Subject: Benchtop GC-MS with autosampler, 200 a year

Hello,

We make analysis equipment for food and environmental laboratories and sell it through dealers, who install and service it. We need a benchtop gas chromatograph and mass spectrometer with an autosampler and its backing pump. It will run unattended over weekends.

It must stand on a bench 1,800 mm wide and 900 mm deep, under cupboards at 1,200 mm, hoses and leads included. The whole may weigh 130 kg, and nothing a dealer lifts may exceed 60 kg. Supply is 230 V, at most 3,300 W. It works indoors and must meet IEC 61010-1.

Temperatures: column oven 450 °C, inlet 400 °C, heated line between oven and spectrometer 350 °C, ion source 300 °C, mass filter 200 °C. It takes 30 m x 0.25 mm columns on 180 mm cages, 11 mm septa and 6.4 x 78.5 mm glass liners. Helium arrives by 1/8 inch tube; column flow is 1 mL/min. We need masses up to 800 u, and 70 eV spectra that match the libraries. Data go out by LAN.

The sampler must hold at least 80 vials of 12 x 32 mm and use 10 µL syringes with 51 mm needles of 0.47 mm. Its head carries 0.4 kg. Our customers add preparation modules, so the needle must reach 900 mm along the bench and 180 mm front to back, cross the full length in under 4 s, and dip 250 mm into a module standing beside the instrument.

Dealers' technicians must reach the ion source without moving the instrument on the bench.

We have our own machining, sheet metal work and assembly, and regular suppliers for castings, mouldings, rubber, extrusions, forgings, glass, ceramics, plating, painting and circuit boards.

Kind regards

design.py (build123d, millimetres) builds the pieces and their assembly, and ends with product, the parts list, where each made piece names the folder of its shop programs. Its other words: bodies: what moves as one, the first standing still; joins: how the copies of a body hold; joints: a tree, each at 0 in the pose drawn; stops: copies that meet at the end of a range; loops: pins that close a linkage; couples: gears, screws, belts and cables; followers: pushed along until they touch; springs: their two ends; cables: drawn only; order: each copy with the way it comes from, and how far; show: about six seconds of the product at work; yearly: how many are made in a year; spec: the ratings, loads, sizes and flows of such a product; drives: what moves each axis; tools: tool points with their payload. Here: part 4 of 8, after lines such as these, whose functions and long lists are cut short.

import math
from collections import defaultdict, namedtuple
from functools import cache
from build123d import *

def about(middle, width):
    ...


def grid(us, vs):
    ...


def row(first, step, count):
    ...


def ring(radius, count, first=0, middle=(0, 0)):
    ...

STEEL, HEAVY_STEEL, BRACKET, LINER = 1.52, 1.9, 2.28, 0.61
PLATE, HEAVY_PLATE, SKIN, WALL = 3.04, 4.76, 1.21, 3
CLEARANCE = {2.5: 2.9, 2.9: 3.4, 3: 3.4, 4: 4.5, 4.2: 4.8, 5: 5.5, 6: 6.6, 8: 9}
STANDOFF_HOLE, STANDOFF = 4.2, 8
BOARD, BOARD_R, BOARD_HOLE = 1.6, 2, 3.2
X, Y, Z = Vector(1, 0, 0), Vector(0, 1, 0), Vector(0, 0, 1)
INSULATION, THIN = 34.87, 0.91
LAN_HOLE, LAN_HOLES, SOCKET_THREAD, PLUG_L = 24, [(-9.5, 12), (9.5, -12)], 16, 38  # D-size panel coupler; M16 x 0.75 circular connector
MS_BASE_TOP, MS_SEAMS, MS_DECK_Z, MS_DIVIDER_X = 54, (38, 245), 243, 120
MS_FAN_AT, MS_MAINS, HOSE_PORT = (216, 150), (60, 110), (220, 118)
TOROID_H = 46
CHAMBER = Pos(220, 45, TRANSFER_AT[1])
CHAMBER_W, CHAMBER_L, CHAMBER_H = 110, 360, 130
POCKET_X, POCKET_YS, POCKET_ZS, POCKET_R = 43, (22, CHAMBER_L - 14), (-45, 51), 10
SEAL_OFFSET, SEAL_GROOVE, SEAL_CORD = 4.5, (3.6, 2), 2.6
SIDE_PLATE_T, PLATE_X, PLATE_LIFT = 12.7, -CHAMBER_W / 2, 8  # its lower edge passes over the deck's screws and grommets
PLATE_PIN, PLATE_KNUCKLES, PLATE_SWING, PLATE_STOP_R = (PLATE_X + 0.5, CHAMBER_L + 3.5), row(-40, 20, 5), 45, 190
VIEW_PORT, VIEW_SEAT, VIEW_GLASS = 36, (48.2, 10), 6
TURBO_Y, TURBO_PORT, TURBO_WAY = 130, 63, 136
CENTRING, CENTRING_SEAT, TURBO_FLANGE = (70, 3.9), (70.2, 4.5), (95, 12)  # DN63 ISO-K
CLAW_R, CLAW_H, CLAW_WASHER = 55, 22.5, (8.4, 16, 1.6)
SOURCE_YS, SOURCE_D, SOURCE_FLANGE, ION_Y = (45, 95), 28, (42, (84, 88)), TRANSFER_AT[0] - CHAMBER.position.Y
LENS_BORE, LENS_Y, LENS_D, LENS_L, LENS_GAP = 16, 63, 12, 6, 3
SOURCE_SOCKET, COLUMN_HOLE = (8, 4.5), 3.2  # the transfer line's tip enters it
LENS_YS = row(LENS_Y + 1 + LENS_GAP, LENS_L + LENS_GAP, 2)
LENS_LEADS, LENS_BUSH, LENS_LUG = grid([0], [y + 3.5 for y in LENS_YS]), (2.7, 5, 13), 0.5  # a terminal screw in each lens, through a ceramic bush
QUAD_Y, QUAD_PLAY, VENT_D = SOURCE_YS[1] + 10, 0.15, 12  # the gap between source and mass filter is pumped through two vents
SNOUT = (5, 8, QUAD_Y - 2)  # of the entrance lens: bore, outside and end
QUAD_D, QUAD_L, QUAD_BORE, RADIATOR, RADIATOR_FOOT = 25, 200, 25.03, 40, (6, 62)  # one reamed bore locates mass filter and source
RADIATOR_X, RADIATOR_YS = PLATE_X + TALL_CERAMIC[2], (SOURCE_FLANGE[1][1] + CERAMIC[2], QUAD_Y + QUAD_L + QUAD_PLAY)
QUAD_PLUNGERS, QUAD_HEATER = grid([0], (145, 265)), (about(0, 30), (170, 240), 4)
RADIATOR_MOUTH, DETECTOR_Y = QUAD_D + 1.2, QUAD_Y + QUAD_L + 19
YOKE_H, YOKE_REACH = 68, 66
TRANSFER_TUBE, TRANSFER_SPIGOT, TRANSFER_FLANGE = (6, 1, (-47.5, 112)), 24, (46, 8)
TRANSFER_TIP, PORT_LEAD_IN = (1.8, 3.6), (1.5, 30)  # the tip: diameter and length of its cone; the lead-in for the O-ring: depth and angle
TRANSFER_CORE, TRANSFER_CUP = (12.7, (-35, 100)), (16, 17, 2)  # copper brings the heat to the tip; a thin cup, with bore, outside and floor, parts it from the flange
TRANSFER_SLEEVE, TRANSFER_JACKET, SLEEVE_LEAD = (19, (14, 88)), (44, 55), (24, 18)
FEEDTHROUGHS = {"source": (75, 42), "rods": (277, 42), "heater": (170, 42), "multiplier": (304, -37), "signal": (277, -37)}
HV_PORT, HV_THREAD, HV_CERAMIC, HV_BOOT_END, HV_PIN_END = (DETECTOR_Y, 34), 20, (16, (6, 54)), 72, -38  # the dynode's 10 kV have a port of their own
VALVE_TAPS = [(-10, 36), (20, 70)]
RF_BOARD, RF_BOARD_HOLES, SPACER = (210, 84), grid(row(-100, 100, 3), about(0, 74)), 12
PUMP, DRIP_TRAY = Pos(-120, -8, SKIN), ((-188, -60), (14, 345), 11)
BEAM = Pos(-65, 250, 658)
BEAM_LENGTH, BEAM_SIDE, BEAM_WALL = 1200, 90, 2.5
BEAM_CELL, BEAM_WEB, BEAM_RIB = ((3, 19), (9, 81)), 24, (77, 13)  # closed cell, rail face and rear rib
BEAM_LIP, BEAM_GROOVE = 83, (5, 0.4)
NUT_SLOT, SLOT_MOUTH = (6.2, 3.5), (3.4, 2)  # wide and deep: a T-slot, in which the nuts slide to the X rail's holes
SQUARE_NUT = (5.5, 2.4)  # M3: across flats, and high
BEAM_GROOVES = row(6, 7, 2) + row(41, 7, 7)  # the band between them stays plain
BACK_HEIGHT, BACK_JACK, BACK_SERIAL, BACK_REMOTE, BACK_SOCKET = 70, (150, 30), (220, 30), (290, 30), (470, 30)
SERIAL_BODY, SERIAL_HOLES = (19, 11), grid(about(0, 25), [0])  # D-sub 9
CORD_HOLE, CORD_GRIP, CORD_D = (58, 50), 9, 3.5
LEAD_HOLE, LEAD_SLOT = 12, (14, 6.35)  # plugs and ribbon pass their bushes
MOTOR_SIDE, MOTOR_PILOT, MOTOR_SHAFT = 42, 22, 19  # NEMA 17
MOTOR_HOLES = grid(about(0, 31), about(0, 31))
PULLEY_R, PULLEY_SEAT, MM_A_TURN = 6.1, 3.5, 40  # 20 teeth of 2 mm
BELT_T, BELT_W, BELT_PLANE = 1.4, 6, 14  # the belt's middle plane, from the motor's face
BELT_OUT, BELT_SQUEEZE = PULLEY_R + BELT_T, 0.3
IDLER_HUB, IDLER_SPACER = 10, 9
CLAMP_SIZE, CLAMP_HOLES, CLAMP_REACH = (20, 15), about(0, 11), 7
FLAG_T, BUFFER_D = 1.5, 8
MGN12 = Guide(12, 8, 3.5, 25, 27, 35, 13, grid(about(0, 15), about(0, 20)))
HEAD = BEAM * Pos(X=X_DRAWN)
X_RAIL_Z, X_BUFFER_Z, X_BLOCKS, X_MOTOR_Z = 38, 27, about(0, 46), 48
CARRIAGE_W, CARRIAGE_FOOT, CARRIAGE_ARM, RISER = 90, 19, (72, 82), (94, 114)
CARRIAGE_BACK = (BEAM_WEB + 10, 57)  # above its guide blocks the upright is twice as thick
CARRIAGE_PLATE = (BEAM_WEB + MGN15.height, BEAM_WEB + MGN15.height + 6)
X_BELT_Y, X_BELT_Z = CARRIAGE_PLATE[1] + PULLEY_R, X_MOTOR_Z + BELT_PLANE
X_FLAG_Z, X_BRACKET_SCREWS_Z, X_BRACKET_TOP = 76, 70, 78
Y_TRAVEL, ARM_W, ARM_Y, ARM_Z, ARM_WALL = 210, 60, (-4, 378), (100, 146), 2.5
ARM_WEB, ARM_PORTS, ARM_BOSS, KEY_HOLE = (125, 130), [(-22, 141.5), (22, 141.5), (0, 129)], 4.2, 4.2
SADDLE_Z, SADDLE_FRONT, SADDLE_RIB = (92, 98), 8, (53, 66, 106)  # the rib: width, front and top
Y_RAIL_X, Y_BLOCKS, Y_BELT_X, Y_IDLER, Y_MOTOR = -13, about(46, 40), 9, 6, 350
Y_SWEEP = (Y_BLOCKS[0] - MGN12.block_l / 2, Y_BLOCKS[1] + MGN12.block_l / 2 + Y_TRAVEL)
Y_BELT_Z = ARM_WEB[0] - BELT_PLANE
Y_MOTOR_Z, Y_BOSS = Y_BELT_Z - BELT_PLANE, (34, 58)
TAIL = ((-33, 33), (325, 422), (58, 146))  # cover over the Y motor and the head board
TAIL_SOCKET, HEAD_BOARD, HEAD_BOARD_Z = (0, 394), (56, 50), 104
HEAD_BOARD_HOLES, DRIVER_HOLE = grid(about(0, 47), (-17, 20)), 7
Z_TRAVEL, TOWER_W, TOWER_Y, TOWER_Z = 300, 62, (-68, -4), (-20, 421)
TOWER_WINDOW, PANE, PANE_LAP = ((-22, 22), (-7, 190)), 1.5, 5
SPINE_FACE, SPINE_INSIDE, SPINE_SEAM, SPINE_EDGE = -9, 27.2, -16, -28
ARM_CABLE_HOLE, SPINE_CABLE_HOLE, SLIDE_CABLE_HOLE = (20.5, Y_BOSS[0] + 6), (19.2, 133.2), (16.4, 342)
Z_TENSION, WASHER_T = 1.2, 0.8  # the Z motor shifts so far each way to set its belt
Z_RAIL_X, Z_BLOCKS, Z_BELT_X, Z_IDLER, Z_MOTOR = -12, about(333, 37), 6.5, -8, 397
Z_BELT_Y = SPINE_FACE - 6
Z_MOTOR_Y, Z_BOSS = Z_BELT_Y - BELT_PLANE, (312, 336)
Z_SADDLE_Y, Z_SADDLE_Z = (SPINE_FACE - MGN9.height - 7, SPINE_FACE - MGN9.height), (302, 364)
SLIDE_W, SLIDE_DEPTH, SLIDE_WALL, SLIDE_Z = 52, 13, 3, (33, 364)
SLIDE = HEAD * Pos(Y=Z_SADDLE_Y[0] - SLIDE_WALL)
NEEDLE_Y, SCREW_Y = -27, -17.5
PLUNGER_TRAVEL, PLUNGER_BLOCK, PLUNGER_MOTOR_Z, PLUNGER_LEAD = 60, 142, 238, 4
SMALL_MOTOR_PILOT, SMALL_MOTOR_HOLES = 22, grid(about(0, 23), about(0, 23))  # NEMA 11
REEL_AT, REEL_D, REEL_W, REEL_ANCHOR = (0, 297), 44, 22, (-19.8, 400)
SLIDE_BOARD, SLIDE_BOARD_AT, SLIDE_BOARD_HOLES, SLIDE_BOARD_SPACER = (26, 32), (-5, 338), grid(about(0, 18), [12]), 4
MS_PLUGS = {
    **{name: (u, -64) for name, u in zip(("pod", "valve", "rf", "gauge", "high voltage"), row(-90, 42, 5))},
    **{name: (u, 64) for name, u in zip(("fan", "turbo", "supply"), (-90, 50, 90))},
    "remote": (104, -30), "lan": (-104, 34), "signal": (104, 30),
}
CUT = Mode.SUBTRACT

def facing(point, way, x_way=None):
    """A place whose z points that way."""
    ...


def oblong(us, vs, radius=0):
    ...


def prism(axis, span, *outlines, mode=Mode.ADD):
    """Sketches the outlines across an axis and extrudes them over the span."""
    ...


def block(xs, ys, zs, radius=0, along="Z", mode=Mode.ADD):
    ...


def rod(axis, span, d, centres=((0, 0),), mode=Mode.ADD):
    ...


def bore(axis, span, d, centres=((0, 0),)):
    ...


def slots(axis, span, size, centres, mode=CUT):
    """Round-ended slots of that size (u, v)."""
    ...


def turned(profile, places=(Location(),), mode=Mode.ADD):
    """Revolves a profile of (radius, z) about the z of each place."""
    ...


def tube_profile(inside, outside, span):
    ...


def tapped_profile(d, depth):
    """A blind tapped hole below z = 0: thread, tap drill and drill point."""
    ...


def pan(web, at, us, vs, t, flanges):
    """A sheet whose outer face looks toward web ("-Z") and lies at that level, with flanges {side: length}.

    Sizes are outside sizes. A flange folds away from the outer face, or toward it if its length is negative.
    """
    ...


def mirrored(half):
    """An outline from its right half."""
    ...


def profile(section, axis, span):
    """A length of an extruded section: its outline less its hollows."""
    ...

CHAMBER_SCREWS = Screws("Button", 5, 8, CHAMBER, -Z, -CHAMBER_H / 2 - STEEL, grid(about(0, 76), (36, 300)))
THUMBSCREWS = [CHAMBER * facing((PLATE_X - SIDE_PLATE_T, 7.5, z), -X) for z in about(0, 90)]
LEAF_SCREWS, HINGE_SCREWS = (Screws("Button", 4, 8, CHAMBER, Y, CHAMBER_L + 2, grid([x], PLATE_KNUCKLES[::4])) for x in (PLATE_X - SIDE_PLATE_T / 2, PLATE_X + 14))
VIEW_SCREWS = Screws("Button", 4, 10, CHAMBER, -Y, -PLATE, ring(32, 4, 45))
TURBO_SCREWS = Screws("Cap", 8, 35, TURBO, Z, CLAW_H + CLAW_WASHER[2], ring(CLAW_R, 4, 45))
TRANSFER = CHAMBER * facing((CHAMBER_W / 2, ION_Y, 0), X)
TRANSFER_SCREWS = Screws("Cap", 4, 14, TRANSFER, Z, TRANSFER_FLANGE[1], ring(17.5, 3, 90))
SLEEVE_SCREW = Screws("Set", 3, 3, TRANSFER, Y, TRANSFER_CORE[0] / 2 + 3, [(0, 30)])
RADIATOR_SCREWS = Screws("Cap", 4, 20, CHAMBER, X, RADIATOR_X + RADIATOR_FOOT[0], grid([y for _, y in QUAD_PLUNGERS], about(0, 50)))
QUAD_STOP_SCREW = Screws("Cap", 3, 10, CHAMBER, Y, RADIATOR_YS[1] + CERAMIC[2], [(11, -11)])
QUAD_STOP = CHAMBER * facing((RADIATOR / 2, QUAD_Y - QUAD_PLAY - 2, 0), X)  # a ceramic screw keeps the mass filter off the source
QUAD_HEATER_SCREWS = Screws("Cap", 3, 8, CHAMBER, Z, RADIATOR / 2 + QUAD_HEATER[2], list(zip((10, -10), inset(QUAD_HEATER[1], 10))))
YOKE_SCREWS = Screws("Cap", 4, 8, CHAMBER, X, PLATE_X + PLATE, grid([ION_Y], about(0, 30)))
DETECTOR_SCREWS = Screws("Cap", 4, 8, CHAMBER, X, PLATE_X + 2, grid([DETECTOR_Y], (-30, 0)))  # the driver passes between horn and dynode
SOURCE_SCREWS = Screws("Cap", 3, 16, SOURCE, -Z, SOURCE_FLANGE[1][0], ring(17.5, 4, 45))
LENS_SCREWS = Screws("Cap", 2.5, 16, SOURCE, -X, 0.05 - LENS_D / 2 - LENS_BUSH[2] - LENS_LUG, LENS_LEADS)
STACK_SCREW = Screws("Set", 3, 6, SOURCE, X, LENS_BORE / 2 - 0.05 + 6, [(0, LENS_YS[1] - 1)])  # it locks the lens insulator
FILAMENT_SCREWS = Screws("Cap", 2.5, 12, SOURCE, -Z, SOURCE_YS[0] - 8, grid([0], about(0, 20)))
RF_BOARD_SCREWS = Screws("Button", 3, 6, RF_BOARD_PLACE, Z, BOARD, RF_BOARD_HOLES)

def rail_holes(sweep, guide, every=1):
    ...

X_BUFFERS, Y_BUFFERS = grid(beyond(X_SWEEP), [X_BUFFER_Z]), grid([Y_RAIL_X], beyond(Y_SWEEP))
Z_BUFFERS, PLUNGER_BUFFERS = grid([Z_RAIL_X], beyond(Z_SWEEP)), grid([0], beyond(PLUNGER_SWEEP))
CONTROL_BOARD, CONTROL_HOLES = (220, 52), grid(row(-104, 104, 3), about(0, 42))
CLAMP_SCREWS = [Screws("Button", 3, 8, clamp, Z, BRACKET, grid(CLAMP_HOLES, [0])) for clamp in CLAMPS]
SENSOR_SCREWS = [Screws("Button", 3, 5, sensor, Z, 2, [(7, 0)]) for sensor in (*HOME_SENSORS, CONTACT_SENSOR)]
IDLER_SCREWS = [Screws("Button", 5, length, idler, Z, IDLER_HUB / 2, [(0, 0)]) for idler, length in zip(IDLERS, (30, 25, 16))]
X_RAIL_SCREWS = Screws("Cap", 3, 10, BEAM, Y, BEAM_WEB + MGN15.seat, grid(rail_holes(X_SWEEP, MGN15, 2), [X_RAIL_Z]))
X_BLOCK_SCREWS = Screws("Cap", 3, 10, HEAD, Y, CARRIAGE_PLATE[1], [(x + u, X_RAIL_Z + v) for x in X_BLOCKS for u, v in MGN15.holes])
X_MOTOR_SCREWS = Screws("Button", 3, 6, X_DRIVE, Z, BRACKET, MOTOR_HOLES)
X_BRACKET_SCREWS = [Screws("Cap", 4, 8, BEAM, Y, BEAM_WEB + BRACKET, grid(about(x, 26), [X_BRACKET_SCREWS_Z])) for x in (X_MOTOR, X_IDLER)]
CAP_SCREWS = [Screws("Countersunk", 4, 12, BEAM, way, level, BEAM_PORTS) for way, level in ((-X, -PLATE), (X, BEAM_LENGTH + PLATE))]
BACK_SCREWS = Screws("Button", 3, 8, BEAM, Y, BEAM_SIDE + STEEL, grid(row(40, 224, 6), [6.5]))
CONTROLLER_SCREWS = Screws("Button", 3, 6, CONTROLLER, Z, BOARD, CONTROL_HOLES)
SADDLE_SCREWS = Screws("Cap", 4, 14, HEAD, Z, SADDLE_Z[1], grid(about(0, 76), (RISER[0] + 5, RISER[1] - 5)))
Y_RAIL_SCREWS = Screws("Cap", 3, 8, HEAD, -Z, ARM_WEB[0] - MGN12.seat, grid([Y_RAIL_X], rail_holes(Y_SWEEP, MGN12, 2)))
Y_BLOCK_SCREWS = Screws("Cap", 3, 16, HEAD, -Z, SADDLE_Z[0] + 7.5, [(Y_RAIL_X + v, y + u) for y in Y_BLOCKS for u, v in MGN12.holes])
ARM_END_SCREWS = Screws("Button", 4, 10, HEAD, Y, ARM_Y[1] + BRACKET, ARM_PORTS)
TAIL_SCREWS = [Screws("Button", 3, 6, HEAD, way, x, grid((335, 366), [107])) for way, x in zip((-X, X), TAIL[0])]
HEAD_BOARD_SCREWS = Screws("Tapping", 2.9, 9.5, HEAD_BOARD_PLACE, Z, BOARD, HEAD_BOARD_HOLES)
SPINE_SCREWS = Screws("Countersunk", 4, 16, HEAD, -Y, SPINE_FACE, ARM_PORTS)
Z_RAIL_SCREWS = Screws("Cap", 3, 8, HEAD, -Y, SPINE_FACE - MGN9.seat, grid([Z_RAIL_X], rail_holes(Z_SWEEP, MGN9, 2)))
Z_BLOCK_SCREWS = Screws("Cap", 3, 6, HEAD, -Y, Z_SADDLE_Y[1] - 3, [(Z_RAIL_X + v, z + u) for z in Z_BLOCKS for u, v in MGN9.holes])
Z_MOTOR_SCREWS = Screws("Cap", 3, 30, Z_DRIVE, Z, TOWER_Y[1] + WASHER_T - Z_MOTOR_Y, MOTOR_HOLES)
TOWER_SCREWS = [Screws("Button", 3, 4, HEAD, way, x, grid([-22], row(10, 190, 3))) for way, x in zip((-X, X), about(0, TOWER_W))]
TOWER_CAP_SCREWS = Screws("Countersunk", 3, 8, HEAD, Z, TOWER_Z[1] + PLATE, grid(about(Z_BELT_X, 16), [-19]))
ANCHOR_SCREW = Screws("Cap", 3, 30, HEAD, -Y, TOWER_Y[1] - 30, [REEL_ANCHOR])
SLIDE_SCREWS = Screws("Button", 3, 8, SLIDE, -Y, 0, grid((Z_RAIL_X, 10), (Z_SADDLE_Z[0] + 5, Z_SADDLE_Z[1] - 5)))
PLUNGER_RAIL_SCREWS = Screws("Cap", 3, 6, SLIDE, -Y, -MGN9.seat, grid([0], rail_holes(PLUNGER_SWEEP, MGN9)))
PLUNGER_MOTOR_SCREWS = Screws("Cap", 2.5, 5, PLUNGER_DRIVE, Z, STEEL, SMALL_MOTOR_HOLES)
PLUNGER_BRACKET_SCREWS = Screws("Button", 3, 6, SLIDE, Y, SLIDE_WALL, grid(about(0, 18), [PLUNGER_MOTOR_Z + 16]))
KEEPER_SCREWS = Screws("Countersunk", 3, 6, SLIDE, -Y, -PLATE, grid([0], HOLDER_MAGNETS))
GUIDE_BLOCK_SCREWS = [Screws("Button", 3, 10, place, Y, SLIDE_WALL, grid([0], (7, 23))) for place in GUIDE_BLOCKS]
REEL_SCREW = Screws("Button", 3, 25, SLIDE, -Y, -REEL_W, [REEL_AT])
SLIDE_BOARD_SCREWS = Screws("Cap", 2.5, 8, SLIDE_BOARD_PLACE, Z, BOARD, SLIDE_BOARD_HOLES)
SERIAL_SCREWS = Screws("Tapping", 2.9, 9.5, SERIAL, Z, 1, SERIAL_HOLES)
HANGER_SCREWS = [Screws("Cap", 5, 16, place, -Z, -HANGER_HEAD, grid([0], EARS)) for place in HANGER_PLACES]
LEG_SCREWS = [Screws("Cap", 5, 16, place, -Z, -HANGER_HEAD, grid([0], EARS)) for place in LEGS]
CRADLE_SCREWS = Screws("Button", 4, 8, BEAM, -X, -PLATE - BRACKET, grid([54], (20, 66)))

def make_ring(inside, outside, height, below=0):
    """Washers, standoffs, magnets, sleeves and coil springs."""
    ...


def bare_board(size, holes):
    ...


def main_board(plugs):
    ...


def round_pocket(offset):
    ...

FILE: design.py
def make_chamber():
    (width, depth), port, (lead, angle) = SEAL_GROOVE, TRANSFER_SPIGOT / 2 + 0.05, PORT_LEAD_IN
    with BuildPart() as chamber:
        block(about(0, CHAMBER_W), (0, CHAMBER_L), about(0, CHAMBER_H))
        prism("X", (PLATE_X, PLATE_X + depth), round_pocket(SEAL_OFFSET + width / 2), mode=CUT)
        prism("X", (PLATE_X, PLATE_X + depth), round_pocket(SEAL_OFFSET - width / 2))
        prism("X", (PLATE_X, POCKET_X), round_pocket(0), mode=CUT)
        bore("Y", (0, POCKET_YS[0]), VIEW_PORT)
        bore("Y", (0, VIEW_SEAT[1]), VIEW_SEAT[0])
        bore("Z", (-CHAMBER_H / 2, 0), TURBO_PORT, [(0, TURBO_Y)])
        bore("Z", (-CHAMBER_H / 2, CENTRING_SEAT[1] - CHAMBER_H / 2), CENTRING_SEAT[0], [(0, TURBO_Y)])
        bore("X", (POCKET_X, CHAMBER_W / 2), 2 * port, [(ION_Y, 0)])
        turned([(0, 0), (port + lead * math.tan(math.radians(angle)), 0), (port, -lead), (0, -lead)], [CHAMBER.inverse() * TRANSFER], CUT)
        bore("Z", (0, CHAMBER_H / 2), 8, VALVE_TAPS)
        bore("Y", (POCKET_YS[1], CHAMBER_L), 12, [(14, 0)])
        for screws in (CHAMBER_SCREWS, HINGE_SCREWS, VIEW_SCREWS, TURBO_SCREWS, TRANSFER_SCREWS):
            screws.tap_blind(CHAMBER)
        turned(tapped_profile(5, 9), [CHAMBER.inverse() * place * Pos(Z=-SIDE_PLATE_T) for place in THUMBSCREWS], CUT)
    return chamber.part


def make_side_seal():
    xs = (PLATE_X, PLATE_X + SEAL_GROOVE[1])
    with BuildPart() as seal:
        prism("X", xs, round_pocket(SEAL_OFFSET + 0.6 * SEAL_CORD))
        prism("X", xs, round_pocket(SEAL_OFFSET - 0.6 * SEAL_CORD), mode=CUT)
        fillet(seal.edges().filter_by(Plane.YZ), 0.9)
    return seal.part


def make_side_plate():
    xs = (PLATE_X - SIDE_PLATE_T, PLATE_X)
    with BuildPart() as plate:
        block(xs, (0, CHAMBER_L), (PLATE_LIFT - CHAMBER_H / 2, CHAMBER_H / 2), 3, "X")
        for screws in (RADIATOR_SCREWS, YOKE_SCREWS, DETECTOR_SCREWS, LEAF_SCREWS):
            screws.tap_blind()
        turned(tapped_profile(3, 6), [CHAMBER.inverse() * place for place in RF_BOARD_SCREWS.ends(BOARD + SPACER)], CUT)
        bore("X", xs, CLEARANCE[5], [tuple((CHAMBER.inverse() * place).position)[1:] for place in THUMBSCREWS])
        bore("X", xs, 12, FEEDTHROUGHS.values())
        bore("X", xs, HV_THREAD, [HV_PORT])
    return plate.part


@cache
def make_thumbscrew():
    with BuildPart() as screw:
        turned([(0, -20), (2.5, -20), (2.5, 0), (5, 0), (5, 7), (10, 8), (10, 12), (0, 12)])
        bore("Z", (7, 12), 1.4, ring(10, 24))
    return screw.part


def hinge_half(edge, knuckles, screws):
    """A leaf from its outer edge to the pin, with its knuckles."""
    pin, ys = PLATE_PIN[0], (CHAMBER_L, CHAMBER_L + 2)
    block(sorted((edge, pin + math.copysign(3, edge - pin))), ys, about(0, 99.8))
    for z in knuckles:
        block(sorted((edge, pin)), ys, about(z, 19.8))
        rod("Z", about(z, 19.8), 5.6, [PLATE_PIN])
    screws.clear()


def make_plate_hinge():
    with BuildPart() as hinge:
        hinge_half(PLATE_X + 20, PLATE_KNUCKLES[1::2], HINGE_SCREWS)
        rod("Z", about(0, 99.8), 3, [PLATE_PIN])
    return hinge.part


def make_hinge_leaf():
    with BuildPart() as leaf:
        hinge_half(PLATE_X - SIDE_PLATE_T, PLATE_KNUCKLES[::2], LEAF_SCREWS)
        bore("Z", about(0, 100), 3.05, [PLATE_PIN])
    return leaf.part


def make_view_ring():
    with BuildPart() as clamp:
        rod("Y", (-PLATE, 0), 76)
        bore("Y", (-PLATE, 0), VIEW_PORT + 2)
        VIEW_SCREWS.clear()
    return clamp.part


def make_turbo_pump():
    face, (seat, depth), rim, back = CENTRING[1], CENTRING_SEAT, TURBO_FLANGE[0] / 2, CENTRING[1] + TURBO_FLANGE[1]
    flange = [(31.5, face + depth), (seat / 2, face + depth), (seat / 2, face), (rim, face), (rim, back), (45, back), (45, back - 1.5), (42, back - 1.5), (42, back), (39, back)]
    with BuildPart() as pump:
        turned([*flange, (39, 96), (36, 100), (36, 146, 4), (0, 146), (0, 12), (12, 12), (12, 66), (31.5, 66)])
        for z in row(16, 8, 6):
            turned(tube_profile(22, 61, (z, z + 2)))  # bladed rotor stages
        for z in row(102, 7, 3):
            turned(tube_profile(70, 80, (z, z + 3)))
        rod("Y", (-62, 0), 20, [(0, MS_DECK_Z - HOSE_PORT[1])])
        rod("Y", (-62, -59), 30, [(0, MS_DECK_Z - HOSE_PORT[1])])  # KF16
        block((-48, -30), about(0, 26), (124, 144), 2)
    return pump.part


def make_turbo_seal():
    (d, t), rim = CENTRING, TURBO_FLANGE[0] / 2
    with BuildPart() as seal:
        turned([(d / 2 - 1.5, -4), (d / 2, -4), (d / 2, 0), (rim, 0), (rim, t), (d / 2, t), (d / 2, t + 4), (d / 2 - 1.5, t + 4)])
    return seal.part


@cache
def make_turbo_claw():
    heel, back = TURBO_FLANGE[0] / 2 + 0.5, CENTRING[1] + TURBO_FLANGE[1]
    with BuildPart() as claw:
        prism("Y", about(0, 16), [(heel, 0), (CLAW_R + 8, 0), (CLAW_R + 8, CLAW_H), (42.2, CLAW_H, 2), (42.2, back - 1.5), (44.2, back - 1.5), (44.2, back + 0.3), (heel, back + 0.3)])
        bore("Z", (0, CLAW_H), CLEARANCE[8], [(CLAW_R, 0)])
    return claw.part


def make_port_part(thread, d, height, cap):
    """A bought valve, gauge or feedthrough that is screwed into a port, on its own seal."""
    with BuildPart() as part:
        rod("Z", (-10, 0), thread)
        prism("Z", (0, 4), ring(0.75 * thread + 1, 6))
        turned([(0, 4), (d / 2, 4), (d / 2, height, 1), (cap / 2, height), (cap / 2, height + 6, 1), (0, height + 6)])
    return part.part


def make_hv_feedthrough():
    """A ribbed ceramic gives 60 of creepage in air, and stands out into the vacuum too."""
    d, (foot, top) = HV_CERAMIC
    with BuildPart() as feedthrough:
        rod("Z", (-10, 0), HV_THREAD)
        prism("Z", (0, foot), ring(27 / math.sqrt(3), 6))
        rod("Z", (foot, top), d)
        for z in row(foot + 6, 6, 4):
            turned(oblong((d / 2 - 2, d / 2 + 2.5), about(z, 3), 1))
        rod("Z", (top, top + 6), 4)
        rod("Z", (HV_PIN_END + 6, -10), 10)
        rod("Z", (HV_PIN_END, -10), 2.4)
    return feedthrough.part


def make_hv_boot():
    d, (_, top) = HV_CERAMIC
    r, mouth = d / 2 - 0.25, top - 18  # the silicone is stretched over the ceramic
    with BuildPart() as boot:
        turned([(0, top + 6), (2, top + 6), (2, top), (r, top), (r, mouth), (r + 3.5, mouth), (r + 3.5, top + 6, 3), (4.5, HV_BOOT_END), (0, HV_BOOT_END)])
    return boot.part


def make_transfer_flange():
    r, (d, t), hole, (inside, outside, floor), tip = TRANSFER_SPIGOT / 2, TRANSFER_FLANGE, TRANSFER_TUBE[0] / 2 + 0.05, TRANSFER_CUP, TRANSFER_CORE[1][0]
    cup = [(inside / 2, t), (inside / 2, tip), (hole, tip), (hole, tip - floor), (outside / 2, tip - floor), (outside / 2, -10)]
    with BuildPart() as flange:
        turned([*cup, (r - 0.8, -10), (r, -8.5), (r, -6.5), (r - 1.55, -6.5), (r - 1.55, -3.8), (r, -3.8), (r, 0), (d / 2, 0), (d / 2, t - 0.5), (d / 2 - 0.5, t)])
        TRANSFER_SCREWS.clear()
    return flange.part


def make_transfer_core():
    outside, span = TRANSFER_CORE
    with BuildPart() as core:
        turned(tube_profile(TRANSFER_TUBE[0] + 0.1, outside, span))
    return core.part


def make_transfer_tube():
    (outside, inside, (tip, end)), (nose, cone) = TRANSFER_TUBE, TRANSFER_TIP
    with BuildPart() as tube:
        turned([(inside / 2, tip), (nose / 2, tip), (outside / 2, tip + cone), (outside / 2, end), (inside / 2, end)])  # its narrow bore guides the column to the tip
    return tube.part


def make_column_union():
    with BuildPart() as union:
        prism("Z", (-12, 2), ring(7, 6))
        prism("Z", (2, 12), ring(4.6, 6))
        bore("Z", (-12, 0), TRANSFER_TUBE[0])
        bore("Z", (0, 12), 0.6)
    return union.part


def make_transfer_heater():
    reach, z = SLEEVE_LEAD
    with BuildPart() as sleeve:
        turned(tube_profile(TRANSFER_CORE[0] + 0.1, *TRANSFER_SLEEVE))
        rod("X", (8, reach), 6, [(0, z)])  # its leads leave here
        bore("Y", (0, 12), 3, SLEEVE_SCREW.centres)
    return sleeve.part


def make_transfer_jacket():
    (inside, (start, _)), (outside, end) = TRANSFER_SLEEVE, TRANSFER_JACKET
    with BuildPart() as jacket:
        turned(tube_profile(inside, outside, (start, end)))
        block((0, outside), about(0, 6), (start, SLEEVE_LEAD[1] + 3), mode=CUT)
    return jacket.part


# ---- Spectrometer: ion source, mass filter and detector


def radiator_section(hole=QUAD_BORE):
    half, (t, width), web = RADIATOR / 2, RADIATOR_FOOT, 3
    upper = [(half, half, 4), (-half, half, 4), (-half, web, 3), (RADIATOR_X + t, web, 3), (RADIATOR_X + t, width / 2, 1), (RADIATOR_X, width / 2, 1)]
    return upper + [(x, -z, r) for x, z, r in upper[::-1]], [oblong(about(0, hole), about(0, hole), hole / 2)]


def make_radiator():
    with BuildPart() as radiator:
        profile(radiator_section(), "Y", RADIATOR_YS)
        RADIATOR_SCREWS.clear()
        turned([(0, 0), (RADIATOR_MOUTH / 2, 0), (QUAD_D / 2 - 1, QUAD_D / 2 - 1 - RADIATOR_MOUTH / 2), (0, -2)], [facing((0, y, 0), way) for y, way in zip(RADIATOR_YS, (-Y, Y))], CUT)  # lead-ins
        bore("Z", about(0, RADIATOR), VENT_D, [(0, (SOURCE_YS[1] + QUAD_Y) / 2)])
        turned(tube_profile(0, 4, (-RADIATOR / 2, 0)), [CHAMBER.inverse() * QUAD_STOP], CUT)
        bore("Z", (0, RADIATOR / 2), 4, QUAD_PLUNGERS)
        for screws in (SOURCE_SCREWS, QUAD_STOP_SCREW, QUAD_HEATER_SCREWS):
            screws.tap_blind(CHAMBER)
    return radiator.part


@cache
def make_quad_plunger():
    with BuildPart() as plunger:
        turned([(0, 0), (1.25, 0, 1.2), (1.25, 1.5), (2, 1.5), (2, 10), (0, 10)])
        prism("Z", (8, 10), ring(1.15, 6), mode=CUT)
    return plunger.part


def make_quad_heater():
    xs, ys, t = QUAD_HEATER
    with BuildPart() as heater:
        block(xs, ys, (RADIATOR / 2, RADIATOR / 2 + t), 2)
        QUAD_HEATER_SCREWS.clear()
    return heater.part


def make_quadrupole():
    with BuildPart() as quadrupole:
        with BuildSketch():
            Circle(QUAD_D / 2)
            Circle(QUAD_D / 2 - 2, mode=CUT)
            with PolarLocations(7.9, 4):
                Circle(4.2)
        extrude(amount=QUAD_L)
        chamfer(quadrupole.edges().filter_by(GeomType.CIRCLE).group_by(SortBy.RADIUS)[-1], 0.3)
    return quadrupole.part


def make_source_body():
    (front, rear), r, (flange, (near, far)), spigot = SOURCE_YS, SOURCE_D / 2, SOURCE_FLANGE, QUAD_D / 2 - 0.05
    outside = [(r - 0.5, front), (r, front + 0.5), (r, near), (flange / 2, near), (flange / 2, far), (spigot, far), (spigot, rear - 0.5), (spigot - 0.5, rear)]
    inside = [(LENS_BORE / 2, rear), (LENS_BORE / 2, LENS_Y), (5, LENS_Y), (5, front + 5), (6, front + 5), (6, front)]
    socket, depth = SOURCE_SOCKET
    with BuildPart() as body:
        turned(outside + inside)
        bore("X", (0, r), COLUMN_HOLE, [(0, ION_Y)])
        turned([(0, 0), (socket / 2, 0), (socket / 2, -depth), (0, -depth - 0.3 * socket)], [facing((r, 0, ION_Y), X)], CUT)
        bore("Y", (-r, r), 2.2, [(0, ION_Y)])  # electron beam
        bore("X", (-r, 0), LENS_BUSH[1] + 0.2, LENS_LEADS)
        bore("X", (0, r), 3, STACK_SCREW.centres)
        SOURCE_SCREWS.clear()
        FILAMENT_SCREWS.tap_blind()
    return body.part


def make_repeller():
    face = SOURCE_YS[0] + 5
    with BuildPart() as repeller:
        turned([(0, face - 9), (1.2, face - 9), (1.5, face - 8.7), (1.5, face), (4, face), (4, face + 2), (0, face + 2)])
    return repeller.part


def make_drawout_plate():
    return make_ring(3, LENS_BORE - 0.3, THIN)


def lens_body(back):
    """An aperture, the shape behind it, and a tapped hole for the terminal."""
    r = LENS_D / 2 - 0.05
    turned([(1.5, 0), (r - 0.3, 0), (r, 0.3), (r, LENS_L - 0.3), (r - 0.3, LENS_L), *back, (back[-1][0], 1.5), (1.5, 1.5)])
    bore("X", (-r, 0), LENS_SCREWS.d, [(0, LENS_LEADS[0][1] - LENS_YS[0])])


def make_lens():
    with BuildPart() as lens:
        lens_body([(3.5, LENS_L)])
    return lens.part


def make_entrance_lens():
    inside, outside, end = SNOUT
    with BuildPart() as lens:
        lens_body([(outside / 2, LENS_L), (outside / 2, end - LENS_YS[1]), (inside / 2, end - LENS_YS[1])])  # its snout leads the ions across the pumped gap
    return lens.part


def make_lens_insulator():
    with BuildPart() as insulator:
        turned(tube_profile(LENS_D, LENS_BORE - 0.1, (LENS_YS[0] - LENS_GAP, LENS_YS[1] + LENS_L + LENS_GAP)))
        bore("X", (-LENS_BORE, 0), LENS_BUSH[1] + 0.2, LENS_LEADS)  # the terminals' bushes key it
    return insulator.part


def make_source_heater():
    with BuildPart() as heater:
        turned(tube_profile(8, SOURCE_D, (SOURCE_YS[0] - 6, SOURCE_YS[0])))
        FILAMENT_SCREWS.clear()
    return heater.part


@cache
def make_filament():
    front = SOURCE_YS[0] - 8
    with BuildPart() as filament:
        prism("X", about(0, 9), [(6, front), (19, front), (19, ION_Y + 3), (16.5, ION_Y + 3), (16.5, ION_Y - 4), (15, ION_Y - 4), (15, front + 2), (6, front + 2)])
        rod("X", about(0, 7), 0.8, [(16.3, ION_Y)])
        FILAMENT_SCREWS.clear()
    return filament.part


def make_magnet_yoke():
    with BuildPart() as yoke:
        pan("-X", PLATE_X, about(ION_Y, 24), about(0, YOKE_H), PLATE, {"-Z": YOKE_REACH, "+Z": YOKE_REACH})
        YOKE_SCREWS.clear()
    return yoke.part


def make_detector():
    y = DETECTOR_Y
    with BuildPart() as detector:
        block((PLATE_X, PLATE_X + 2), about(y, 28), about(-8, 56), 3, "X")
        block((PLATE_X, 12), about(y + 12, 4), (-28, 16))
        rod("Z", (8, 20), 22, [(0, y)])  # conversion dynode
        turned([(0, -26), (3, -26), (4, -17), (11, -7), (9.5, -7), (0, -17)], [Pos(Y=y)])  # multiplier horn
        DETECTOR_SCREWS.clear()
    return detector.part


@cache
def make_board_spacer():
    with BuildPart() as spacer:
        prism("Z", (0, SPACER), ring(3.2, 6))
        rod("Z", (-5, 0), 3)
        bore("Z", (SPACER - 7, SPACER), 3)
    return spacer.part


def make_rf_board():
    return bare_board(RF_BOARD, RF_BOARD_HOLES)


def make_ms_board():
    return main_board(MS_PLUGS)


def make_toroid():
    with BuildPart() as toroid:
        turned([(CLEARANCE[4] / 2, 0), (48, 0, 12), (48, TOROID_H, 12), (CLEARANCE[4] / 2, TOROID_H)])
    return toroid.part


# ---- Backing pump, bought with its mist filter and inlet fittings


def make_drip_tray():
    xs, ys, height = DRIP_TRAY
    with BuildPart() as tray:
        pan("-Z", 0, xs, ys, SKIN, dict.fromkeys(("-X", "+X", "-Y", "+Y"), height))
    return tray.part


def make_pump_case():
    with BuildPart() as case:
        block(about(0, 98), (0, 135), (33, 151), 6, "Y")
        for side in (-1, 1):
            prism("Y", (8, 135), *[oblong(about(side * 49, 14), about(z, 6)) for z in row(46, 11.5, 9)], mode=CUT)
        prism("Y", (14, 135), *[oblong(about(x, 5), (146, 151)) for x in row(-10, 10, 6)], mode=CUT)
        block((-39, -23), (0, 3), (56, 132), 4, "Y", CUT)
        block((-17, 41), (0, 1), (57, 134), 2, "Y", CUT)
    return case.part


def make_pump_plate(xs, zs, depth):
    with BuildPart() as plate:
        block(xs, (0.4, depth), zs, 4, "Y")
    return plate.part


def make_pump_housing():
    with BuildPart() as housing:
        block(about(0, 104), (135, 205), (33, 162), 8, "Y")
        block((-4, 44), (185, 285), (162, 203), 5)
        block((4, 36), (205, 280), (148, 163))
        rod("Y", (168, 185), 22, [(28, 176)])
    return housing.part


def make_pump_motor():
    with BuildPart() as motor:
        rod("Y", (205, 305), 104, [(0, 90)])
        rod("Y", (215, 305), 6, ring(54, 20, 9, (0, 90)))
        rod("Y", (305, 345), 114, [(0, 90)])
        fillet(motor.faces().sort_by(Axis.Y)[-1].edges(), 10)
    return motor.part


def make_pump_foot():
    with BuildPart() as foot:
        block(about(0, 92), (28, 290), (12, 33), 6)
        rod("Z", (0, 12), 24, grid(about(0, 66), (44, 274)))
    return foot.part


def make_filter_head():
    with BuildPart() as head:
        prism("Z", (140, 165), [(-54, 0, 5), (-54, 78, 5), (-140, 78, 5), (-140, 30, 5), (-122, 0, 5)])
        block((-60, -24), (0, 50), (151, 165), 5)
        block((-136, -118), (24, 54), (66, 84), 3)  # drain cock
        block((-136, -131), (34, 44), (80, 145))
    return head.part


def make_filter_bowl():
    with BuildPart() as bowl:
        turned([(0, 19), (35, 19, 8), (36, 84), (37, 84), (37, 92), (36, 92), (36.5, 140), (34, 140), (33, 22, 6), (0, 22)], [Pos(-92.5, 39)])
        block((-134, -118), (24, 54), (66, 84), mode=CUT)
    return bowl.part


def make_pump_inlet():
    with BuildPart() as inlet:
        turned([(0, 162), (20, 162), (20, 170), (14, 174), (14, 186), (24, 188), (24, 202), (14, 204), (14, 222), (24, 224), (24, 238), (17, 240), (17, 272, 12), (0, 272)], [Pos(-28, 165)])
        rod("X", (-92, -28), 22, [(165, 254)])
        rod("X", (-80, -28), 16, [(165, 180)])
        rod("Y", (145, 190), 46, [(-88, 178)])  # foreline gauge
    return inlet.part


def make_pump_clamp():
    with BuildPart() as clamp:
        rod("X", (-88, -74), 44, [(165, 254)])
        bore("X", (-88, -74), 22, [(165, 254)])
        block((-90, -72), about(165, 8), (272, 290), 3, "Y")
    return clamp.part


def make_exhaust_stem():
    with BuildPart() as stem:
        turned([(0, 165), (9, 165), (9, 170), (5.5, 172), (5.5, 205), (10, 207), (10, 238, 3), (0, 238)], [Pos(-86, 60)])
    return stem.part

# ---- Sampler: bought drive parts


@cache
def make_stepper(length):
    with BuildPart() as case:
        block(about(0, MOTOR_SIDE), about(0, MOTOR_SIDE), (-length, 0))
        chamfer(case.edges().filter_by(Axis.Z), 4)
        rod("Z", (0, 2), MOTOR_PILOT)
        block((MOTOR_SIDE / 2, MOTOR_SIDE / 2 + 5), about(0, 16), (-length, 9 - length))  # keyed socket
        bore("Z", (6 - length, -6), 26.4)
        bore("Z", (1 - length, 2), 5.1)
        bore("Z", (-6, 0), 3, MOTOR_HOLES)
    return case.part


@cache
def make_stepper_rotor(length):
    with BuildPart() as rotor:
        rod("Z", (1.1 - length, MOTOR_SHAFT), 5)
        rod("Z", (6.1 - length, -6.1), 26)
        block((-3, 3), (2, 3), (PULLEY_SEAT, MOTOR_SHAFT), mode=CUT)  # flat for the set screw
    return rotor.part


@cache
def make_pulley():
    with BuildPart() as pulley:
        turned([(2.5, 0), (8, 0), (8, 7), (PULLEY_R, 7), (PULLEY_R, 14), (8, 14), (8, 15), (2.5, 15)])
        bore("Z", (7, 14), 1.1, ring(PULLEY_R - 0.2, 20))
        bore("Y", (0, 8), 3, [(0, 3.5)])
    return pulley.part


@cache
def make_idler():
    with BuildPart() as idler:
        turned([(4.05, -4.25), (8.2, -4.25), (8.2, -3.5), (PULLEY_R, -3.5), (PULLEY_R, 3.5), (8.2, 3.5), (8.2, 4.25), (4.05, 4.25)])
        bore("Z", (-3.5, 3.5), 1.1, ring(PULLEY_R - 0.2, 20))
    return idler.part


def make_belt(centres):
    with BuildPart() as belt:
        slots("Z", about(0, BELT_W), (centres + 2 * BELT_OUT, 2 * BELT_OUT), [(centres / 2, 0)], Mode.ADD)
        slots("Z", about(0, BELT_W), (centres + 2 * PULLEY_R, 2 * PULLEY_R), [(centres / 2, 0)])
    return belt.part


def race(guide, play=0):
    """The section of a profile rail, with a ball track in each flank."""
    half, top = guide.rail_w / 2 + play, guide.rail_h + play
    flank = [(half, 0), (half, guide.rail_h - 3.4), (half - 1, guide.rail_h - 2.4), (half, guide.rail_h - 1.4), (half, top)]
    return flank + [(-y, z) for y, z in flank[::-1]]


def make_rail(guide, sweep):
    holes = [(x - sum(sweep) / 2, 0) for x in rail_holes(sweep, guide)]
    with BuildPart() as rail:
        prism("X", about(0, sweep[1] - sweep[0] - 1), race(guide))
        turned([(0, 0), (1.75, 0), (1.75, guide.seat), (3, guide.seat), (3, guide.rail_h), (0, guide.rail_h)], [Pos(*h) for h in holes], CUT)
    return rail.part


@cache
def make_block(guide):
    with BuildPart() as runner:
        block(about(0, guide.block_l), about(0, guide.block_w), (guide.rail_h - 4.5, guide.height))
        prism("X", about(0, guide.block_l), race(guide, 0.03), mode=CUT)
        bore("Z", (guide.height - 4.5, guide.height), 3, guide.holes)
    return runner.part


@cache
def make_buffer(height):
    with BuildPart() as buffer:
        turned([(0, -3), (1.5, -3), (1.5, 0), (BUFFER_D / 2, 0), (BUFFER_D / 2, height, 1), (0, height)])
    return buffer.part


@cache
def make_light_barrier(fork):
    with BuildPart() as sensor:
        block((-2.5, 10.5), about(0, 9), (0, 2))
        block(about(0, 5), about(0, 9), (2, 9))
        if fork:
            block(about(0, 5), about(0, 3), (3, 9), mode=CUT)
        bore("Z", (0, 2), 3.2, [(7, 0)])
    return sensor.part


# ---- Sampler: beam and X axis


def beam_section():
    side, wall, (width, depth) = BEAM_SIDE, BEAM_WALL, BEAM_GROOVE
    grooves = [p for z in BEAM_GROOVES[::-1] for p in ((0, z + width / 2), (depth, z), (0, z - width / 2))]
    rear = [(side, 0, 1), (side, BEAM_RIB[1], 1), (BEAM_RIB[0], BEAM_RIB[1], 1), (BEAM_RIB[0], wall, 2), (BEAM_WEB, wall, 2)]
    mouth, room, seat = SLOT_MOUTH[0] / 2, NUT_SLOT[0] / 2, BEAM_WEB - SLOT_MOUTH[1]
    floor = seat - NUT_SLOT[1]
    flank = [(BEAM_WEB, mouth), (seat, mouth), (seat, room), (floor, room)]
    slot = [(y, X_RAIL_Z - z, 0.4) for y, z in flank] + [(y, X_RAIL_Z + z, 0.4) for y, z in flank[::-1]]
    cell, (low, high) = oblong(*BEAM_CELL, 3), about(X_RAIL_Z, NUT_SLOT[0] + 2 * wall)
    back = [(BEAM_CELL[0][1], low, 1), (floor - wall, low, 1), (floor - wall, high, 1), (BEAM_CELL[0][1], high, 1)]
    lip = [(side - wall, side - wall, 1), (side - wall, BEAM_LIP, 1), (side, BEAM_LIP, 1), (side, side, 2)]
    return [(0, 0, 2), *rear, *slot, (BEAM_WEB, side - wall, 2), *lip, (0, side, 2), *grooves], [[*cell[:2], *back, *cell[2:]]]


def make_beam():
    with BuildPart() as beam:
        profile(beam_section(), "X", (0, BEAM_LENGTH))
        for screws in (*X_BRACKET_SCREWS, SENSOR_SCREWS[0]):
            screws.tap(BEAM)
        bore("Y", (BEAM_CELL[0][1] - 1, BEAM_WEB), 3, X_BUFFERS)
        for screws in (*HANGER_SCREWS, *LEG_SCREWS):
            screws.tap(BEAM, more=6)
        for screws in (*CAP_SCREWS, BACK_SCREWS):
            screws.tap_blind()
        bore("Z", (0, BEAM_WALL), CORD_GRIP, [CORD_HOLE])
    return beam.part


@cache
def make_rail_nut():
    flats, height = SQUARE_NUT
    with BuildPart() as nut:
        block(about(0, flats), about(0, flats), (0, height))
        bore("Z", (0, height), X_RAIL_SCREWS.d)
    return nut.part


def end_cap(screws, span):
    with BuildPart() as cap:
        block(span, (0, BEAM_SIDE + STEEL), (0, BEAM_SIDE), 2, "X")
        screws.clear()
        if screws is CAP_SCREWS[0]:
            CRADLE_SCREWS.clinch()
    return cap.part


def make_left_end_cap():
    return end_cap(CAP_SCREWS[0], (-PLATE, 0))


def make_right_end_cap():
    return end_cap(CAP_SCREWS[1], (BEAM_LENGTH, BEAM_LENGTH + PLATE))


def make_beam_back():
    ys = (BEAM_SIDE, BEAM_SIDE + STEEL)
    with BuildPart() as back:
        pan("+Y", ys[1], (0.5, BEAM_LENGTH - 0.5), (0, BACK_HEIGHT), STEEL, {"+Z": 11})
        BACK_SCREWS.clear()
        CONTROLLER_SCREWS.hole(STANDOFF_HOLE, BEAM, more=STANDOFF)
        bore("Y", ys, SOCKET_THREAD + 0.2, [BACK_REMOTE, BACK_SOCKET])
        block(about(BACK_SERIAL[0], SERIAL_BODY[0] + 0.4), ys, about(BACK_SERIAL[1], SERIAL_BODY[1] + 0.4), 2, "Y", CUT)
        SERIAL_SCREWS.tap(BEAM)
        bore("Y", ys, 8.2, [BACK_JACK])
        slots("Y", ys, (4, 30), grid(row(780, 10, 14), [40]))
    return back.part


def make_controller_board():
    return bare_board(CONTROL_BOARD, CONTROL_HOLES)


def make_jack():
    with BuildPart() as jack:
        turned([(0, -13), (3.25, -13), (3.25, -8), (4, -8), (4, 0), (5, 0), (5, 2), (2.9, 2), (2.9, -7), (0, -7)])
    return jack.part


def make_serial_socket():
    with BuildPart() as socket:
        block(about(0, 31), about(0, 12.5), (0, 1), 1)
        block(about(0, SERIAL_BODY[0]), about(0, SERIAL_BODY[1]), (-9, 0), 2)
        prism("Z", (1, 7), mirrored([(8.4, 4, 2.5), (7, -4, 2.5)]))
        bore("Z", (0, 1), CLEARANCE[2.9], SERIAL_HOLES)
    return socket.part


def x_bracket(top):
    """An angle on the beam's web, about the pulley's axis; its slots set the belt's tension."""
    web, shelf = BEAM_WEB - X_BELT_Y, top - BRACKET
    pan("-Z", shelf, about(0, 44), (web, 22), BRACKET, {"-Y": X_BRACKET_TOP - X_MOTOR_Z - shelf})
    slots("Y", (web, web + BRACKET), (8.5, CLEARANCE[4]), grid(about(0, 26), [X_BRACKET_SCREWS_Z - X_MOTOR_Z]))


def make_x_motor_bracket():
    with BuildPart() as bracket:
        x_bracket(BRACKET)
        bore("Z", (0, BRACKET), MOTOR_PILOT + 0.4)
        X_MOTOR_SCREWS.clear()
    return bracket.part


def make_x_idler_bracket():
    with BuildPart() as bracket:
        x_bracket(0)
        bore("Z", (-BRACKET, 0), CLEARANCE[5])
    return bracket.part


@cache
def make_idler_spacer():
    with BuildPart() as spacer:
        turned([(2.6, 0), (5.7, 0), (6, 0.3), (6, IDLER_SPACER - 3), (3.8, IDLER_SPACER - 0.8), (3.8, IDLER_SPACER), (2.6, IDLER_SPACER)])
    return spacer.part


def carriage_section():
    (front, rear), (low, high), groove, flag = CARRIAGE_PLATE, CARRIAGE_ARM, about(X_BELT_Z, BELT_W + 1), about(X_FLAG_Z, FLAG_T)
    bed = rear - BELT_T + BELT_SQUEEZE
    belt_bed = [(rear, groove[0]), (bed, groove[0]), (bed, groove[1]), (rear, groove[1])]
    riser = [(RISER[1], low, 3), (RISER[1], SADDLE_Z[0], 0.5), (RISER[0], SADDLE_Z[0], 0.5), (RISER[0], high, 2)]
    back, step = CARRIAGE_BACK
    fin = [(back, flag[1], 0.5), (BEAM_WEB + 4, flag[1], 0.5), (BEAM_WEB + 4, flag[0], 0.5), (back, flag[0], 0.5)]
    return [(front, CARRIAGE_FOOT, 1), (rear, CARRIAGE_FOOT, 1), *belt_bed, (rear, low, 4), *riser, (back, high, 1), *fin, (back, step, 1), (front, step, 1)], []


def make_x_carriage():
    with BuildPart() as carriage:
        profile(carriage_section(), "X", about(0, CARRIAGE_W))
        X_BLOCK_SCREWS.clear()
        CLAMP_SCREWS[0].tap(HEAD)
        SADDLE_SCREWS.tap_blind()
    return carriage.part


@cache
def make_belt_clamp():
    with BuildPart() as clamp:
        block(about(0, CLAMP_SIZE[0]), (-4, CLAMP_SIZE[1] - 4), (0, BRACKET), 1.5)
        CLAMP_SCREWS[0].clear()
    return clamp.part


# ---- Sampler: Y arm


def make_y_saddle():
    top, boss = SADDLE_Z[1], (Y_BELT_X - 2.5, Y_BELT_X + PULLEY_R + BELT_SQUEEZE)
    rib, front, rib_top, seat = SADDLE_RIB[0] / 2, *SADDLE_RIB[1:], Y_RAIL_X + MGN12.block_w / 2
    with BuildPart() as saddle:
        block(about(0, CARRIAGE_W), (SADDLE_FRONT, RISER[1]), SADDLE_Z, 4)
        block(about(Y_RAIL_X, MGN12.block_w), (Y_SWEEP[0] + 2, Y_SWEEP[1] - Y_TRAVEL - 2), (top, ARM_WEB[0] - MGN12.height), 3)
        prism("Z", (top, rib_top), [(-rib, front - 6), (seat, front - 6), (seat, front, 3), (rib, front, 3), (rib, RISER[1], 3), (-rib, RISER[1], 3)])
        block((boss[0], Y_BELT_X + BELT_OUT), Y_BOSS, (top, Y_BELT_Z - BELT_W / 2 - 0.5))
        block(boss, Y_BOSS, (top, Y_BELT_Z + BELT_W / 2))
        block(about(Y_BELT_X, FLAG_T), Y_BOSS, (top, ARM_WEB[0] - 5))
        Y_BLOCK_SCREWS.counterbore(8)
        SADDLE_SCREWS.clear()
        CLAMP_SCREWS[1].tap_blind(HEAD)
    return saddle.part


def arm_section():
    half, inner, (low, high), roof = ARM_W / 2, ARM_W / 2 - ARM_WALL, ARM_Z, ARM_Z[1] - ARM_WALL
    (x, z), middle = ARM_PORTS[1], ARM_PORTS[2][1] + ARM_BOSS
    shell = [(inner, ARM_WEB[0], 0.5), (inner, low, 0.5), (half, low, 0.5), (half, high, 3)]
    duct = [(ARM_BOSS, middle, 2), (ARM_BOSS, ARM_WEB[1], 0.5), (inner, ARM_WEB[1], 1), (inner, z - ARM_BOSS, 1), (x - ARM_BOSS, z - ARM_BOSS, 3), (x - ARM_BOSS, roof, 1)]
    return mirrored(shell), [mirrored(duct)]


def make_arm():
    with BuildPart() as arm:
        profile(arm_section(), "Y", ARM_Y)
        for screws in (Y_RAIL_SCREWS, IDLER_SCREWS[1], SENSOR_SCREWS[1], *TAIL_SCREWS):
            screws.tap(HEAD, more=2.5)
        bore("Z", ARM_WEB, 3, Y_BUFFERS)
        bore("Z", ARM_WEB, LEAD_HOLE, [ARM_CABLE_HOLE])
        bore("X", (ARM_W / 2 - ARM_WALL, ARM_W / 2), 4.5, grid(about(sum(Y_BOSS) / 2, 11), [Y_BELT_Z - CLAMP_REACH]))  # key holes to the belt clamp
        bore("Z", (ARM_WEB[0], ARM_Z[1]), KEY_HOLE, [(Y_BELT_X + u, Y_MOTOR + v) for u, v in MOTOR_HOLES])  # key holes to the motor's screws, to set the belt
        for screws in (SPINE_SCREWS, ARM_END_SCREWS):
            screws.tap_blind()
    return arm.part


def make_arm_end():
    ys = (ARM_Y[1], ARM_Y[1] + BRACKET)
    with BuildPart() as end:
        pan("-Z", Y_MOTOR_Z, about(0, ARM_W), (Y_MOTOR - 24, ys[1]), BRACKET, {"+Y": ARM_Z[1] - Y_MOTOR_Z})
        for x in about(0, ARM_W):
            block(about(x, 6), (ys[0] - 4, ys[1]), (Y_MOTOR_Z, ARM_Z[0] + 4), mode=CUT)  # the bend clears the arm's walls
        ARM_END_SCREWS.clear()
        slots("Y", ys, (30, 7.5), [(0, 139)])
        slots("Z", (Y_MOTOR_Z, Y_MOTOR_Z + BRACKET), (MOTOR_PILOT + 0.4, MOTOR_PILOT + 3), [(Y_BELT_X, Y_MOTOR)])
        slots("Z", (Y_MOTOR_Z, Y_MOTOR_Z + BRACKET), (CLEARANCE[3], 6), [(Y_BELT_X + u, Y_MOTOR + v) for u, v in MOTOR_HOLES])
    return end.part


def make_tail_cover():
    xs, ys, zs = TAIL
    with BuildPart() as cover:
        block(xs, ys, zs)
        fillet(cover.edges().filter_by(Axis.Y) + cover.faces().sort_by(Axis.Y)[-1].edges(), 4)
        block(about(0, ARM_W + 0.6), (ys[0] + WALL, ys[1] - WALL), (zs[0] + WALL, zs[1] - WALL), mode=CUT)
        block(about(0, ARM_W + 0.6), (ys[0], ARM_Y[1]), (Y_MOTOR_Z, zs[1]), mode=CUT)
        block(xs, (ys[0], ARM_Y[1] + 5), (113, zs[1]), mode=CUT)
        for side in (-1, 1):
            block(sorted((side * ARM_W / 2, side * (ARM_W / 2 + 1))), (ys[0] + WALL, ARM_Y[1]), (ARM_Z[0] + 2, 113))  # pads that bear on the arm
        for screws in TAIL_SCREWS:
            screws.clear()
        HEAD_BOARD_SCREWS.bosses(BOARD, BOARD + 9, HEAD)
        bore("Y", (ys[0], ys[0] + WALL), DRIVER_HOLE, [(u, HEAD_BOARD_Z + v) for u, v in HEAD_BOARD_HOLES if v < 0])  # the driver's way to the board's lower screws
        bore("Z", (zs[1] - WALL, zs[1]), SOCKET_THREAD + 0.4, [TAIL_SOCKET])
    return cover.part


def make_head_board():
    return bare_board(HEAD_BOARD, HEAD_BOARD_HOLES)


# ---- Sampler: tower and Z axis


def spine_section():
    half = TOWER_W / 2
    return mirrored([(SPINE_INSIDE, SPINE_FACE, 0.5), (SPINE_INSIDE, SPINE_EDGE, 0.5), (half - SKIN, SPINE_EDGE, 0.5), (half - SKIN, SPINE_SEAM), (half, SPINE_SEAM, 0.4), (half, TOWER_Y[1], 2)]), []


def make_tower_spine():
    ys = (SPINE_FACE, TOWER_Y[1])
    with BuildPart() as spine:
        profile(spine_section(), "Z", TOWER_Z)
        for screws in (Z_RAIL_SCREWS, IDLER_SCREWS[2], SENSOR_SCREWS[2], ANCHOR_SCREW, *TOWER_SCREWS):
            screws.tap(HEAD)
        bore("Y", ys, 3, Z_BUFFERS)
        slots("Y", ys, LEAD_SLOT, [SPINE_CABLE_HOLE])
        SPINE_SCREWS.clear()
        Z_MOTOR_SCREWS.hole(3 + 2 * Z_TENSION, HEAD)
    return spine.part


def make_tower_cover():
    depth = SPINE_SEAM - 0.5 - TOWER_Y[0]
    with BuildPart() as cover:
        pan("-Y", TOWER_Y[0], about(0, TOWER_W), TOWER_Z, SKIN, {"-X": depth, "+X": depth})
        prism("Y", (TOWER_Y[0], TOWER_Y[0] + SKIN), oblong(*TOWER_WINDOW, 3), mode=CUT)
        for screws in TOWER_SCREWS:
            screws.clear()
    return cover.part


def make_tower_pane():
    with BuildPart() as pane:
        prism("Y", (TOWER_Y[0] + SKIN, TOWER_Y[0] + SKIN + PANE), oblong(*[(lo - PANE_LAP, hi + PANE_LAP) for lo, hi in TOWER_WINDOW], 3))
    return pane.part


def make_tower_cap():
    with BuildPart() as cap:
        block(about(0, TOWER_W), TOWER_Y, (TOWER_Z[1], TOWER_Z[1] + PLATE), 2.5)
        TOWER_CAP_SCREWS.clear()
    return cap.part


def make_z_motor_mount():
    ys, foot, throat = (Z_MOTOR_Y, SPINE_FACE), Z_MOTOR - MOTOR_SIDE / 2, MOTOR_PILOT + 0.2
    with BuildPart() as mount:
        block(about(Z_BELT_X, 39), ys, (foot, TOWER_Z[1]), 2, "Y")
        slots("Y", ys, (throat, 2 * MOTOR_SIDE), [(Z_BELT_X, Z_MOTOR + Z_TENSION + throat / 2 - MOTOR_SIDE)])
        Z_MOTOR_SCREWS.hole(3 + 2 * Z_TENSION, HEAD)
        TOWER_CAP_SCREWS.tap_blind()
    return mount.part


def make_z_saddle():
    back = Z_SADDLE_Y[1]
    with BuildPart() as saddle:
        block((Z_RAIL_X - 12, Z_BELT_X + BELT_OUT), Z_SADDLE_Y, Z_SADDLE_Z, 2, "Y")
        block((Z_BELT_X - 3, Z_BELT_X + PULLEY_R + BELT_SQUEEZE), (back, Z_BELT_Y + BELT_W / 2), Z_BOSS)
        block(about(Z_BELT_X, FLAG_T), (back, SPINE_FACE - 4), (Z_BOSS[1] + 12, Z_SADDLE_Z[1]))
        Z_BLOCK_SCREWS.counterbore(5)
        SLIDE_SCREWS.tap(HEAD, more=2)
        CLAMP_SCREWS[2].tap_blind(HEAD)
    return saddle.part


# ---- Sampler: syringe slide, plunger drive and needle guide


def slide_section():
    half, edge = SLIDE_W / 2, SLIDE_WALL - SLIDE_DEPTH
    return mirrored([(half - SLIDE_WALL, 0), (half - SLIDE_WALL, edge), (half, edge), (half, SLIDE_WALL)]), []


def make_slide():
    with BuildPart() as slide:
        profile(slide_section(), "Z", SLIDE_Z)
        for screws in (PLUNGER_RAIL_SCREWS, KEEPER_SCREWS, REEL_SCREW, SLIDE_BOARD_SCREWS, *SENSOR_SCREWS[3:]):
            screws.tap(SLIDE)
        for screws in (SLIDE_SCREWS, PLUNGER_BRACKET_SCREWS, *GUIDE_BLOCK_SCREWS):
            screws.clear(SLIDE)
        bore("Y", (0, SLIDE_WALL), 3, PLUNGER_BUFFERS)
        bore("Y", (0, SLIDE_WALL), LEAD_HOLE, [SLIDE_CABLE_HOLE])
    return slide.part


def make_slide_board():
    return bare_board(SLIDE_BOARD, SLIDE_BOARD_HOLES)


def make_balance_reel():
    with BuildPart() as reel:
        turned([(1.6, 0), (5, 0), (5, 2), (REEL_D / 2, 2), (REEL_D / 2, REEL_W, 2), (1.6, REEL_W)])
    return reel.part


def make_plunger_motor():
    with BuildPart() as case:
        block(about(0, 28), about(0, 28), (-32, 0))
        chamfer(case.edges().filter_by(Axis.Z), 2)
        rod("Z", (0, 2), SMALL_MOTOR_PILOT)
        block((14, 18), about(0, 12), (-32, -24))  # keyed socket
        bore("Z", (-26, -6), 15.4)
        bore("Z", (-31, 2), 5.1)
        bore("Z", (-5, 0), 2.5, SMALL_MOTOR_HOLES)
    return case.part


def make_lead_screw():
    with BuildPart() as screw:
        rod("Z", (-30.9, PLUNGER_MOTOR_Z - PLUNGER_BLOCK), 5)
        rod("Z", (-25.9, -6.1), 15)
    return screw.part


def make_lead_nut():
    with BuildPart() as nut:
        slots("Z", (0, 3), (22, 11), [(0, 0)], Mode.ADD)
        rod("Z", (3, 7), 9)
        bore("Z", (0, 7), 5.1)
        bore("Z", (0, 3), CLEARANCE[2.5], grid(about(0, 16), [0]))
    return nut.part


def make_plunger_bracket():
    shelf = PLUNGER_MOTOR_Z - STEEL
    with BuildPart() as bracket:
        pan("-Z", shelf, about(0, 32), (SCREW_Y - 16, 0), STEEL, {"+Y": 26})
        bore("Z", (shelf, PLUNGER_MOTOR_Z), SMALL_MOTOR_PILOT + 0.4, [(0, SCREW_Y)])
        PLUNGER_MOTOR_SCREWS.clear(SLIDE)
        PLUNGER_BRACKET_SCREWS.clinch()
    return bracket.part
